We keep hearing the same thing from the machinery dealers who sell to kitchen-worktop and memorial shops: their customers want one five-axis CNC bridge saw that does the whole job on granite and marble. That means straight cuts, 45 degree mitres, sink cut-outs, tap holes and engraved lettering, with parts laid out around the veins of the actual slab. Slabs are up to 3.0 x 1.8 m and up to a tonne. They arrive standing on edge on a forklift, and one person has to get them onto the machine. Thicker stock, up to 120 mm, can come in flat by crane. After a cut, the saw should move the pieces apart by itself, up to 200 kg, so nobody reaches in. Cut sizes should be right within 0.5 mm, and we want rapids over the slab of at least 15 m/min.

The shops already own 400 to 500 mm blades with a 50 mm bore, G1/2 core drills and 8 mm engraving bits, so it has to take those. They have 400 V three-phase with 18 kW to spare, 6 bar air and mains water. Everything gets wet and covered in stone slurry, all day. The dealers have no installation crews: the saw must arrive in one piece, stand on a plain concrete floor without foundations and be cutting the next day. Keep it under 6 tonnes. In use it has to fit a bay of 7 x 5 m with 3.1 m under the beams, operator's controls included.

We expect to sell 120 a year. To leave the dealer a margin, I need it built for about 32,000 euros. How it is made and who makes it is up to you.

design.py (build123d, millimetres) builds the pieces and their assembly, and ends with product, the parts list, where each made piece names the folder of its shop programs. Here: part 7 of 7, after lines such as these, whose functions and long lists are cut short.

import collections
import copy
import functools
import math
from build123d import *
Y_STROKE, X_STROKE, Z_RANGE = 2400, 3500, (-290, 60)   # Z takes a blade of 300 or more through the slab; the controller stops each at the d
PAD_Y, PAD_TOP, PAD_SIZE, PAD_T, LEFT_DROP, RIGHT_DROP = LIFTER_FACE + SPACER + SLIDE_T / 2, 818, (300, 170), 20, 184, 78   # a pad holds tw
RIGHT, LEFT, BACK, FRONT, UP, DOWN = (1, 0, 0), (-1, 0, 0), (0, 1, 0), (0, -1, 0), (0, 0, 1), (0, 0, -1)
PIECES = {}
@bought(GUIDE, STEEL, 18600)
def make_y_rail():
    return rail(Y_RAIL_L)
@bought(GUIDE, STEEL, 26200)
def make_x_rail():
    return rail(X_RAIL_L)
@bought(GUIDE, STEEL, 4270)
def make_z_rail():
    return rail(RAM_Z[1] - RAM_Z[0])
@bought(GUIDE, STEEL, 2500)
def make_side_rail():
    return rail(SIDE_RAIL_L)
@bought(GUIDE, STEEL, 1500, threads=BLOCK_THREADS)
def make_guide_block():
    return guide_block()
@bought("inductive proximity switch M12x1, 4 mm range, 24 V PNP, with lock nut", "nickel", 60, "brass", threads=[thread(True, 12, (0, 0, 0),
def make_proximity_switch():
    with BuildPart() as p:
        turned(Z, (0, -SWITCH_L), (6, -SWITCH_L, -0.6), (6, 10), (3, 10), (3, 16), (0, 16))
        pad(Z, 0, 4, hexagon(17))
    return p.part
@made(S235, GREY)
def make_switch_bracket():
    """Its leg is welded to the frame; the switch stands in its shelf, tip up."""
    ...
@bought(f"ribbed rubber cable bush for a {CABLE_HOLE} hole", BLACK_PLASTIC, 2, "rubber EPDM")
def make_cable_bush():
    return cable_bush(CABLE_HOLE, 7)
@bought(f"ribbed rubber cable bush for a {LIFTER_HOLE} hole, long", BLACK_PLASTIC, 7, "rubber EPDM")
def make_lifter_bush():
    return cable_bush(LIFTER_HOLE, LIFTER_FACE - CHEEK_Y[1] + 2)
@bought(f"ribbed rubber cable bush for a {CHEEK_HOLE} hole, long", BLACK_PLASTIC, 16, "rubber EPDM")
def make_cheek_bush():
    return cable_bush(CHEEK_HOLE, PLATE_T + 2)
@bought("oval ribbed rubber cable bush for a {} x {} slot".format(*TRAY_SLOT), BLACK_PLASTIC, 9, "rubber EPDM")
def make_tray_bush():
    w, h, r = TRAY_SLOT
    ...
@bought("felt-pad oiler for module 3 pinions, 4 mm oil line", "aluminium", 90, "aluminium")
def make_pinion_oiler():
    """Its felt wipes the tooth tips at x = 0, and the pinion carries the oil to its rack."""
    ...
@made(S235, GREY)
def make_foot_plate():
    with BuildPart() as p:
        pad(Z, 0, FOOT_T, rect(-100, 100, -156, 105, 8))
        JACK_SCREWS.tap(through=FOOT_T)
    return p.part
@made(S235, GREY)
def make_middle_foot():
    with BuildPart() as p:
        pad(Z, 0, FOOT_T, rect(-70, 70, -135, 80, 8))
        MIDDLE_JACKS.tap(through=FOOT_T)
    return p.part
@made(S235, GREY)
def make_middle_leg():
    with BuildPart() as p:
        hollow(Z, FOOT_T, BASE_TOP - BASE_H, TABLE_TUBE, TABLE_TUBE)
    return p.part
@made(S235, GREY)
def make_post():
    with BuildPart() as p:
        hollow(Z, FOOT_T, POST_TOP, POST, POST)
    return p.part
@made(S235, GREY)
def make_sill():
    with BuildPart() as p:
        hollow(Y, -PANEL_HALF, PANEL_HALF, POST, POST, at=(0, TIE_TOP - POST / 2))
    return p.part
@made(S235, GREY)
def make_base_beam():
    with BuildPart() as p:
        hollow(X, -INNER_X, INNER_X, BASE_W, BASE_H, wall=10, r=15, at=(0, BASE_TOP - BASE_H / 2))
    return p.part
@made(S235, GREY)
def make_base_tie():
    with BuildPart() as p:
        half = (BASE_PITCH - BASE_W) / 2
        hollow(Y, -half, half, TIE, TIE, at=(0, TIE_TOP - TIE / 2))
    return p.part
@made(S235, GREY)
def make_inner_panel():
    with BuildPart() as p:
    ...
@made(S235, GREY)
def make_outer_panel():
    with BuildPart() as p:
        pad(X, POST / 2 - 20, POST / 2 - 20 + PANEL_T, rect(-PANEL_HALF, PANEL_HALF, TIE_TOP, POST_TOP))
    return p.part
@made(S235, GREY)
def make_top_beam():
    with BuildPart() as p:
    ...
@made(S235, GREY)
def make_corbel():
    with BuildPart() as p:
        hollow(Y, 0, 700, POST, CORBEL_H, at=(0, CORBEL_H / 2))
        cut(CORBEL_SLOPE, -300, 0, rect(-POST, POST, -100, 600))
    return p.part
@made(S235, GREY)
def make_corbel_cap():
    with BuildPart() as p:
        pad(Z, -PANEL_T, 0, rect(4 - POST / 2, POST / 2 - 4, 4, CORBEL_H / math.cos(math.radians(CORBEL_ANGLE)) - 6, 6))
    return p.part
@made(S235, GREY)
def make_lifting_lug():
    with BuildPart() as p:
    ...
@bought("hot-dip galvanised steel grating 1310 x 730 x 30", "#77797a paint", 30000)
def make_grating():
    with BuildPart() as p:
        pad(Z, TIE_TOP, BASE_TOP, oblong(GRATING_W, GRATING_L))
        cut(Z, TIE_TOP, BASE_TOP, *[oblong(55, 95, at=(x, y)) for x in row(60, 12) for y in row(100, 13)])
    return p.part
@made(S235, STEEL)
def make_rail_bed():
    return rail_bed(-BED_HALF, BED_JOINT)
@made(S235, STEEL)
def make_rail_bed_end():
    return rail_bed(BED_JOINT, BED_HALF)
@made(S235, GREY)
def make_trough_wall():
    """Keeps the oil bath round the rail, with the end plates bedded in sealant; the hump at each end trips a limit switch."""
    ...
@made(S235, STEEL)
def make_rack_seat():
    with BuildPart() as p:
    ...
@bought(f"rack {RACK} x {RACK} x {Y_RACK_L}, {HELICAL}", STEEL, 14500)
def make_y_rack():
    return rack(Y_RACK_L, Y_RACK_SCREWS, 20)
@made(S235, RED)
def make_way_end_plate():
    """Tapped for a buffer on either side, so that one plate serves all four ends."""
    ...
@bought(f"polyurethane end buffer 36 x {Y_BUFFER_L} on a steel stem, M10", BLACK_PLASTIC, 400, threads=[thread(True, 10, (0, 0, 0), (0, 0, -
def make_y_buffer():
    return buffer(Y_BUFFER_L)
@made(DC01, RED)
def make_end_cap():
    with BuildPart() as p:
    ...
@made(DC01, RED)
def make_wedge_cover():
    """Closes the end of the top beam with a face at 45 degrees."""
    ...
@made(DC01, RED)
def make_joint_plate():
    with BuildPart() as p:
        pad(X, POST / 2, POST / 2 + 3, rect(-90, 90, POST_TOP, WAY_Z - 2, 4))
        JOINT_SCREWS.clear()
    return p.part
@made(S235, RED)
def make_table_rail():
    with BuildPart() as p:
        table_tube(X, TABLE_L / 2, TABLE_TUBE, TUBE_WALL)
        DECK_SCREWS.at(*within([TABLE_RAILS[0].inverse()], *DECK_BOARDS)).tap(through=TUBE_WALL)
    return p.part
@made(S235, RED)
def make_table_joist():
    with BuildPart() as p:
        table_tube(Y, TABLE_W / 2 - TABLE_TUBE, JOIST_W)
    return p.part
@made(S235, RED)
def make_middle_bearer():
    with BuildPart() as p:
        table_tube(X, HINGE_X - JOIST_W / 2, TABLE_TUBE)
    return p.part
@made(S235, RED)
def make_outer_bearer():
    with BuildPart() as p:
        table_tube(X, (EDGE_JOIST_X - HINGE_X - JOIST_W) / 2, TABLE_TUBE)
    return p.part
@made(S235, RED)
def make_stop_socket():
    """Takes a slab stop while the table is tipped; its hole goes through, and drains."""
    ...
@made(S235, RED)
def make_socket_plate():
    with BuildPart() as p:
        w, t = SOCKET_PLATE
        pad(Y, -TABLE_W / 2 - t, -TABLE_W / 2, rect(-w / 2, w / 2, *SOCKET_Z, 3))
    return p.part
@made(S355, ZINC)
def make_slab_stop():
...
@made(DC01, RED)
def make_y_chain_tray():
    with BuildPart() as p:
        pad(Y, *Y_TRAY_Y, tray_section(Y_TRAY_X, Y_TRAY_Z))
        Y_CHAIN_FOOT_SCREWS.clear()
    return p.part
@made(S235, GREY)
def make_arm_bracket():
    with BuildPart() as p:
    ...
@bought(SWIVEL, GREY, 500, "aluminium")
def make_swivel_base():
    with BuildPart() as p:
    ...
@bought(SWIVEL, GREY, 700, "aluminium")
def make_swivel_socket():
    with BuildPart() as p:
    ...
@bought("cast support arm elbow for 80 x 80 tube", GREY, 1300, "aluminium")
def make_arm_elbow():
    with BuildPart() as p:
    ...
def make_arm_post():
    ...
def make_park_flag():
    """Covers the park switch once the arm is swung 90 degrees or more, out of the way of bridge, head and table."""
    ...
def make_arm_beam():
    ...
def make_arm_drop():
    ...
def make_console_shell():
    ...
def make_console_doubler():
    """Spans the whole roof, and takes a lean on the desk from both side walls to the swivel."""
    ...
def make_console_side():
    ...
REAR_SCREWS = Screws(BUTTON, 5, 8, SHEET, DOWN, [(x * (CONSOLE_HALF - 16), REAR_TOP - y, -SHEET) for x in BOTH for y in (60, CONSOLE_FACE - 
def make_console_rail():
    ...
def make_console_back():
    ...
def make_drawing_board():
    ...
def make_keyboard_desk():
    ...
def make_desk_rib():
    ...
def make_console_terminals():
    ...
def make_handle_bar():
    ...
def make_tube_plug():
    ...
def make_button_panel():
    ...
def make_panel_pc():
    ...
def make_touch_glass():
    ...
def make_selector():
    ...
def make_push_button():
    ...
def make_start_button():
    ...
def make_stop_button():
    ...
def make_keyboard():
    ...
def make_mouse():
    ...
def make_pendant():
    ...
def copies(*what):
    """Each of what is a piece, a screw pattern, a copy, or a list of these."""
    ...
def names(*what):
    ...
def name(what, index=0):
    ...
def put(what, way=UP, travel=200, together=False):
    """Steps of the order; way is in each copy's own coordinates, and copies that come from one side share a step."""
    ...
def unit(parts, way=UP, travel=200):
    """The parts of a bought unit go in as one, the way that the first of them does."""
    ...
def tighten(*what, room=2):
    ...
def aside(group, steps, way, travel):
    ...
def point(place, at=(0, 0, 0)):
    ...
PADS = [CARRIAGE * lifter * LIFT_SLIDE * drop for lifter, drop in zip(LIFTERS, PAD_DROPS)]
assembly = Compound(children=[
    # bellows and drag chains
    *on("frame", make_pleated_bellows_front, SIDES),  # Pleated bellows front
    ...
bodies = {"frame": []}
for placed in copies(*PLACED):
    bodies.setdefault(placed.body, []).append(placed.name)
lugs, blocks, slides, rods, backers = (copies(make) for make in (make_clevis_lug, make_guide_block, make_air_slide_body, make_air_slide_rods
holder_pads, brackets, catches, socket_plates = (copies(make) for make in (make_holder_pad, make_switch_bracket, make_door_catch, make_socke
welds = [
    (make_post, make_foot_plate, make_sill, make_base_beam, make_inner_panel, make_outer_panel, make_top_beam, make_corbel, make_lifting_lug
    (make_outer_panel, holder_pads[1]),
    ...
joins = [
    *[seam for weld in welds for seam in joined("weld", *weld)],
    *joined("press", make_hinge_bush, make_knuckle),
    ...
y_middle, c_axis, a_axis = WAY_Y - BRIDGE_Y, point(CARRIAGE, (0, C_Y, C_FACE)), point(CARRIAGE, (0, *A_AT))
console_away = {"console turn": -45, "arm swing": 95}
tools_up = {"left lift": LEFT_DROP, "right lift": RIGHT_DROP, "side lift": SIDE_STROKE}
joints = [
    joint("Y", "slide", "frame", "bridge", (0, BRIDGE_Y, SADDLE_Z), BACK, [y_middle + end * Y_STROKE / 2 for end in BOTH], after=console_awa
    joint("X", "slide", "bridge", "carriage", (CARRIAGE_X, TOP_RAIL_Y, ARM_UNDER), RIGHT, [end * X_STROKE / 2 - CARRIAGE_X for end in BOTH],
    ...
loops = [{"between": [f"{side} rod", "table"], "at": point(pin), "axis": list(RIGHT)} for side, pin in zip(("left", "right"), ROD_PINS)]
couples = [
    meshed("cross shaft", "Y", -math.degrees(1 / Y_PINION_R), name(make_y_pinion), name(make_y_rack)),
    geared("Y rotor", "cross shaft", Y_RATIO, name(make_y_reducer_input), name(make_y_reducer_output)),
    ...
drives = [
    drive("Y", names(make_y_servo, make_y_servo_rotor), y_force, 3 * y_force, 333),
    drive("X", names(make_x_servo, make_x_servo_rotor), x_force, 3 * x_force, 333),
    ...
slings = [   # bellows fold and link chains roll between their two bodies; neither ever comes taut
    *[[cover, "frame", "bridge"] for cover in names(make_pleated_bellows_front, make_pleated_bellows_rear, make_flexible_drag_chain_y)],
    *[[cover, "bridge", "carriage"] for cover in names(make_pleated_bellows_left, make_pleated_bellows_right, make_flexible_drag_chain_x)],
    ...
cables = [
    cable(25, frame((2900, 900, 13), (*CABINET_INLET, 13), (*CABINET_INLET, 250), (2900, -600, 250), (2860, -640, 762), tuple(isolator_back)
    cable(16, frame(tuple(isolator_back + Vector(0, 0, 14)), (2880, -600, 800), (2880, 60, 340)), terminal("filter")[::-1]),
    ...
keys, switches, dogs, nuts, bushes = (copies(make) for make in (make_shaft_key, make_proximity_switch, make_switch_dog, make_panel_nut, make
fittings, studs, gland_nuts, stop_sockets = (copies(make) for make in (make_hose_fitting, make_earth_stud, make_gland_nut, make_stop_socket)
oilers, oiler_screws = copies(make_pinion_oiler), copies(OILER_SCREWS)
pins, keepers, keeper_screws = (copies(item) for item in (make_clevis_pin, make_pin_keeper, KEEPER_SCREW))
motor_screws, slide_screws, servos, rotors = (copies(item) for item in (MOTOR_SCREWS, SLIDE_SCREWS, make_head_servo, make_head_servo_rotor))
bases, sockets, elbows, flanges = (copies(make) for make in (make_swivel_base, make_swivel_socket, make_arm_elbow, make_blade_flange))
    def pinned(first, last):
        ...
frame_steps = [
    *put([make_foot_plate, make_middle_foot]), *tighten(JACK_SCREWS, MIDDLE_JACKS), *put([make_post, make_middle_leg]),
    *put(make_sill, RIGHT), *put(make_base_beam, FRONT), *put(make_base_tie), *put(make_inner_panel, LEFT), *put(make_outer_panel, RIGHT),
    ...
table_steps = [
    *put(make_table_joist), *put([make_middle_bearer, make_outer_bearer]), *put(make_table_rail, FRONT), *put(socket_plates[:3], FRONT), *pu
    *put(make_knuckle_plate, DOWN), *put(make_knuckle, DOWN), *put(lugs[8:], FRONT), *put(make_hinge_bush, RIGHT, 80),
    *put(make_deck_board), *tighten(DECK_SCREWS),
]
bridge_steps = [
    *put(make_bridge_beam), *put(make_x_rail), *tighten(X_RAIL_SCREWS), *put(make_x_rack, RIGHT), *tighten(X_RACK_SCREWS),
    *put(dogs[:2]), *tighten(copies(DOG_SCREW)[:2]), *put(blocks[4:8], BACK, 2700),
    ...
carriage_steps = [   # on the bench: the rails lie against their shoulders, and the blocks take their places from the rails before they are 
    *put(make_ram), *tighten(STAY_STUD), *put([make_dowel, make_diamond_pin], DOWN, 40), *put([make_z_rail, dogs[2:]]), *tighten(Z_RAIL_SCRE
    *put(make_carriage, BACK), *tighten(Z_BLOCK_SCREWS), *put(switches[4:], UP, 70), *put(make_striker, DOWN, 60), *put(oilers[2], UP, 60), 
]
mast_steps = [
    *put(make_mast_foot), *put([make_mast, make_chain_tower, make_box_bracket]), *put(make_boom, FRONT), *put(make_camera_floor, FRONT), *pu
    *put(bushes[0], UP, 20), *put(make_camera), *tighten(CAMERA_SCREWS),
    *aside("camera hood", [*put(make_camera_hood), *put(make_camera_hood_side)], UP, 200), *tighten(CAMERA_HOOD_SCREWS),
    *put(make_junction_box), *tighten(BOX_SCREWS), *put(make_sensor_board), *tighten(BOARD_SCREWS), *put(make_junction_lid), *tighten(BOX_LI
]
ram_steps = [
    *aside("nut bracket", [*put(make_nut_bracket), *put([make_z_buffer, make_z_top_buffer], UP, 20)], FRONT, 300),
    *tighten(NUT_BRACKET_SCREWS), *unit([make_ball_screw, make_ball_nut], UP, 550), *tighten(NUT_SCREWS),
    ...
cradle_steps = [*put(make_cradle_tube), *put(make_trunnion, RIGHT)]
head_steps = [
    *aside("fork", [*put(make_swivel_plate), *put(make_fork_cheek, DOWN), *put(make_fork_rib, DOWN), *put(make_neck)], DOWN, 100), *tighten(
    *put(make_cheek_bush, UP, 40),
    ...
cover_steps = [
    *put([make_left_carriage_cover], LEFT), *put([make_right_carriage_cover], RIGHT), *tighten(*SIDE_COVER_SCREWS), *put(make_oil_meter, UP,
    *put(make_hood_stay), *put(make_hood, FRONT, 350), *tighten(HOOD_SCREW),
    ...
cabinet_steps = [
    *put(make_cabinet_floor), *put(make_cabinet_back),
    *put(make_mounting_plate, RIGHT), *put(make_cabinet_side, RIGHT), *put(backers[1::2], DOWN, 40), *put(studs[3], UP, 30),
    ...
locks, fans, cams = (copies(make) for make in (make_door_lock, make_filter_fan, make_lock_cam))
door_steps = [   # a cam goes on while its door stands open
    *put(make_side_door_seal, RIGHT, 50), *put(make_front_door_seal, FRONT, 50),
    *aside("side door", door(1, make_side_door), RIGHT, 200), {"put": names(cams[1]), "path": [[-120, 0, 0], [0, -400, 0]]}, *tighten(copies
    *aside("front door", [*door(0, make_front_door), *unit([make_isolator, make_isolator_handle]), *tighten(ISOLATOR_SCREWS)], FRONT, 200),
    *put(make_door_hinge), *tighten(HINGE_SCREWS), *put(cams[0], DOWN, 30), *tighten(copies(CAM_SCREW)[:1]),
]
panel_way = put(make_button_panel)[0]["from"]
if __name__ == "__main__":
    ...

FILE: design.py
    console_steps = [
        *put(make_console_shell), *put(make_console_doubler, BACK), *put(make_console_side, BACK), *put(make_console_rail, DOWN), *put(make_drawing_board, RIGHT), *put(make_keyboard_desk, DOWN),
        *put(make_desk_rib, DOWN), *put(make_console_terminals, BACK), *tighten(IO_SCREWS),
        *put(make_handle_bar, FRONT), *tighten(BAR_SCREWS), *put([make_tube_plug, bushes[4]], UP, 20),
        *aside("button panel", [*put(make_button_panel), *put([make_selector, make_stop_button, make_start_button, make_push_button]), *put(nuts[2:], DOWN, 100)], panel_way, 150),
        *tighten(copies(PANEL_SCREWS)), {"put": names(PANEL_SCREWS.nut), "path": [[-15 * v for v in panel_way], [0, 0, 30], point(Rot(*CONSOLE.orientation), (0, 400, 0))]},
        *put(make_panel_pc), *put(make_touch_glass), *tighten(SCREEN_SCREWS), *put(make_console_back, DOWN), *tighten(REAR_SCREWS),
        *unit([bases[1], sockets[1]]), *tighten(copies(SWIVEL_SCREWS)[4:]),
    ]
    arm_steps = [
        *put(bushes[2:4], UP, 20), *unit([bases[0], sockets[0]]), *tighten(copies(SWIVEL_SCREWS)[:4]), *aside("arm post", [*put(make_arm_post), *put(make_park_flag, FRONT)], UP, 200),
        *put(elbows[:1]), *put(make_arm_beam, RIGHT), *put(elbows[1:], LEFT),
        *put(make_arm_drop, DOWN), *aside("console", console_steps, DOWN, 100), *tighten(SOCKET_SCREW, ELBOW_SCREWS), *put([make_keyboard, make_mouse, make_pendant], UP, 50),
    ]
    order = [
        *frame_steps,
        *put([make_tilt_barrel, make_tilt_rod], UP, 120), *pinned(2, 4), *aside("table", table_steps, UP, 300), *pinned(0, 2), *pinned(4, 6),
        *aside("bridge", bridge_steps, UP, 300), *tighten(Y_BLOCK_SCREWS, room=150),
        *put(make_x_pinion, UP, 20), *aside("carriage", carriage_steps, UP, 500), *tighten(X_TOP_SCREWS, X_LOW_SCREWS),
        *aside("X reducer", [*unit([make_x_reducer_case, make_x_reducer_output, make_x_reducer_input]), *put(make_pinion_key)], UP, 150),
        *tighten(X_REDUCER_SCREWS), *tighten(X_PINION_SCREW, room=600), *unit([make_x_servo, make_x_servo_rotor]), *tighten(motor_screws[4:8]), *put(make_lubricator), *tighten(LUBRICATOR_SCREWS),
        *ram_steps, *head_steps, *aside("mast", mast_steps, UP, 300), *tighten(MAST_SCREWS), *cover_steps,
        {"group": "cabinet", "steps": cabinet_steps}, {"put": ["@cabinet"], "path": [[0, 0, 17], [500, 0, 0]]},
        {"put": names(SHELF_SCREWS)[:2], "path": [[0, 0, 140], [0, 60, 0], [500, 0, 0]]}, *tighten(copies(SHELF_SCREWS)[2:]), *put(SHELF_SCREWS.nut, UP, 16),
        *put([make_pendant_holder, make_stop_station, make_service_unit]), *tighten(HOLDER_SCREWS, copies(SERVICE_SCREWS), room=30),
        {"put": names(SERVICE_SCREWS.nut), "path": [[0, -30, 0], [200, 0, 0], [0, -90, 0], [450, 0, 0]]}, *door_steps, *put(make_power_pack, RIGHT, 450), *tighten(PACK_SCREWS, room=30),
        *arm_steps,
    ]

    product = {
        "name": "HKNC-500 five-axis CNC bridge saw",
        "yearly": 120,
        "pieces": PIECES,
        "bodies": bodies,
        "joins": joins,
        "joints": joints,
        "loops": loops,
        "couples": couples,
        "drives": drives,
        "slings": slings,
        "tools": [{"on": name(make_vacuum_pad, k), "at": point(place, (0, 0, -PAD_T)), "payload_kg": 100} for k, place in enumerate(PADS)],
        "cables": cables,
        "order": order,
        "show": [
            {"move": {**tools_up, "console turn": -45}, "seconds": 0.4},
            {"move": {**console_away, "X": -700, "Y": -250, "saw": 720}, "seconds": 0.8},
            {"move": {"Z": -186, "saw": 1440}, "seconds": 0.5},
            {"move": {"X": 600, "saw": 3600}, "seconds": 1.3, "steady": True},
            {"move": {"Z": 0, "C": 90, "saw": 4680}, "seconds": 0.7},
            {"move": {"A": 45, "Z": -75, "saw": 5400}, "seconds": 0.6},
            {"move": {"Y": 800, "saw": 7200}, "seconds": 1, "steady": True},
            {"move": {"Z": Z_RANGE[1], "A": 0, "C": 0, "X": 0, "Y": y_middle + Y_STROKE / 2}, "seconds": 0.8},
            {"move": {"tilt": 60}, "seconds": 1},
        ],
        "carries": [{"on": names(make_deck_board), "newtons": 25000}],   # granite 140 thick over the whole table, which is loaded flat; the cylinders tip slabs to 1,100 kg
        "spec": {
            "size": [5700, 3260, 2765], "grams": 5400000, "volts": 400,
            "watts": 18000,   # saw, engraver and pump never run together
            "flows": [{"of": "air", "bar": 0.85, "in": point(place, (*VACUUM_PORT, 3 - PAD_T)), "out": point(place, (*VACUUM_PORT, FITTING_H - 3)), "bore": 5} for place in PADS],
        },
    }
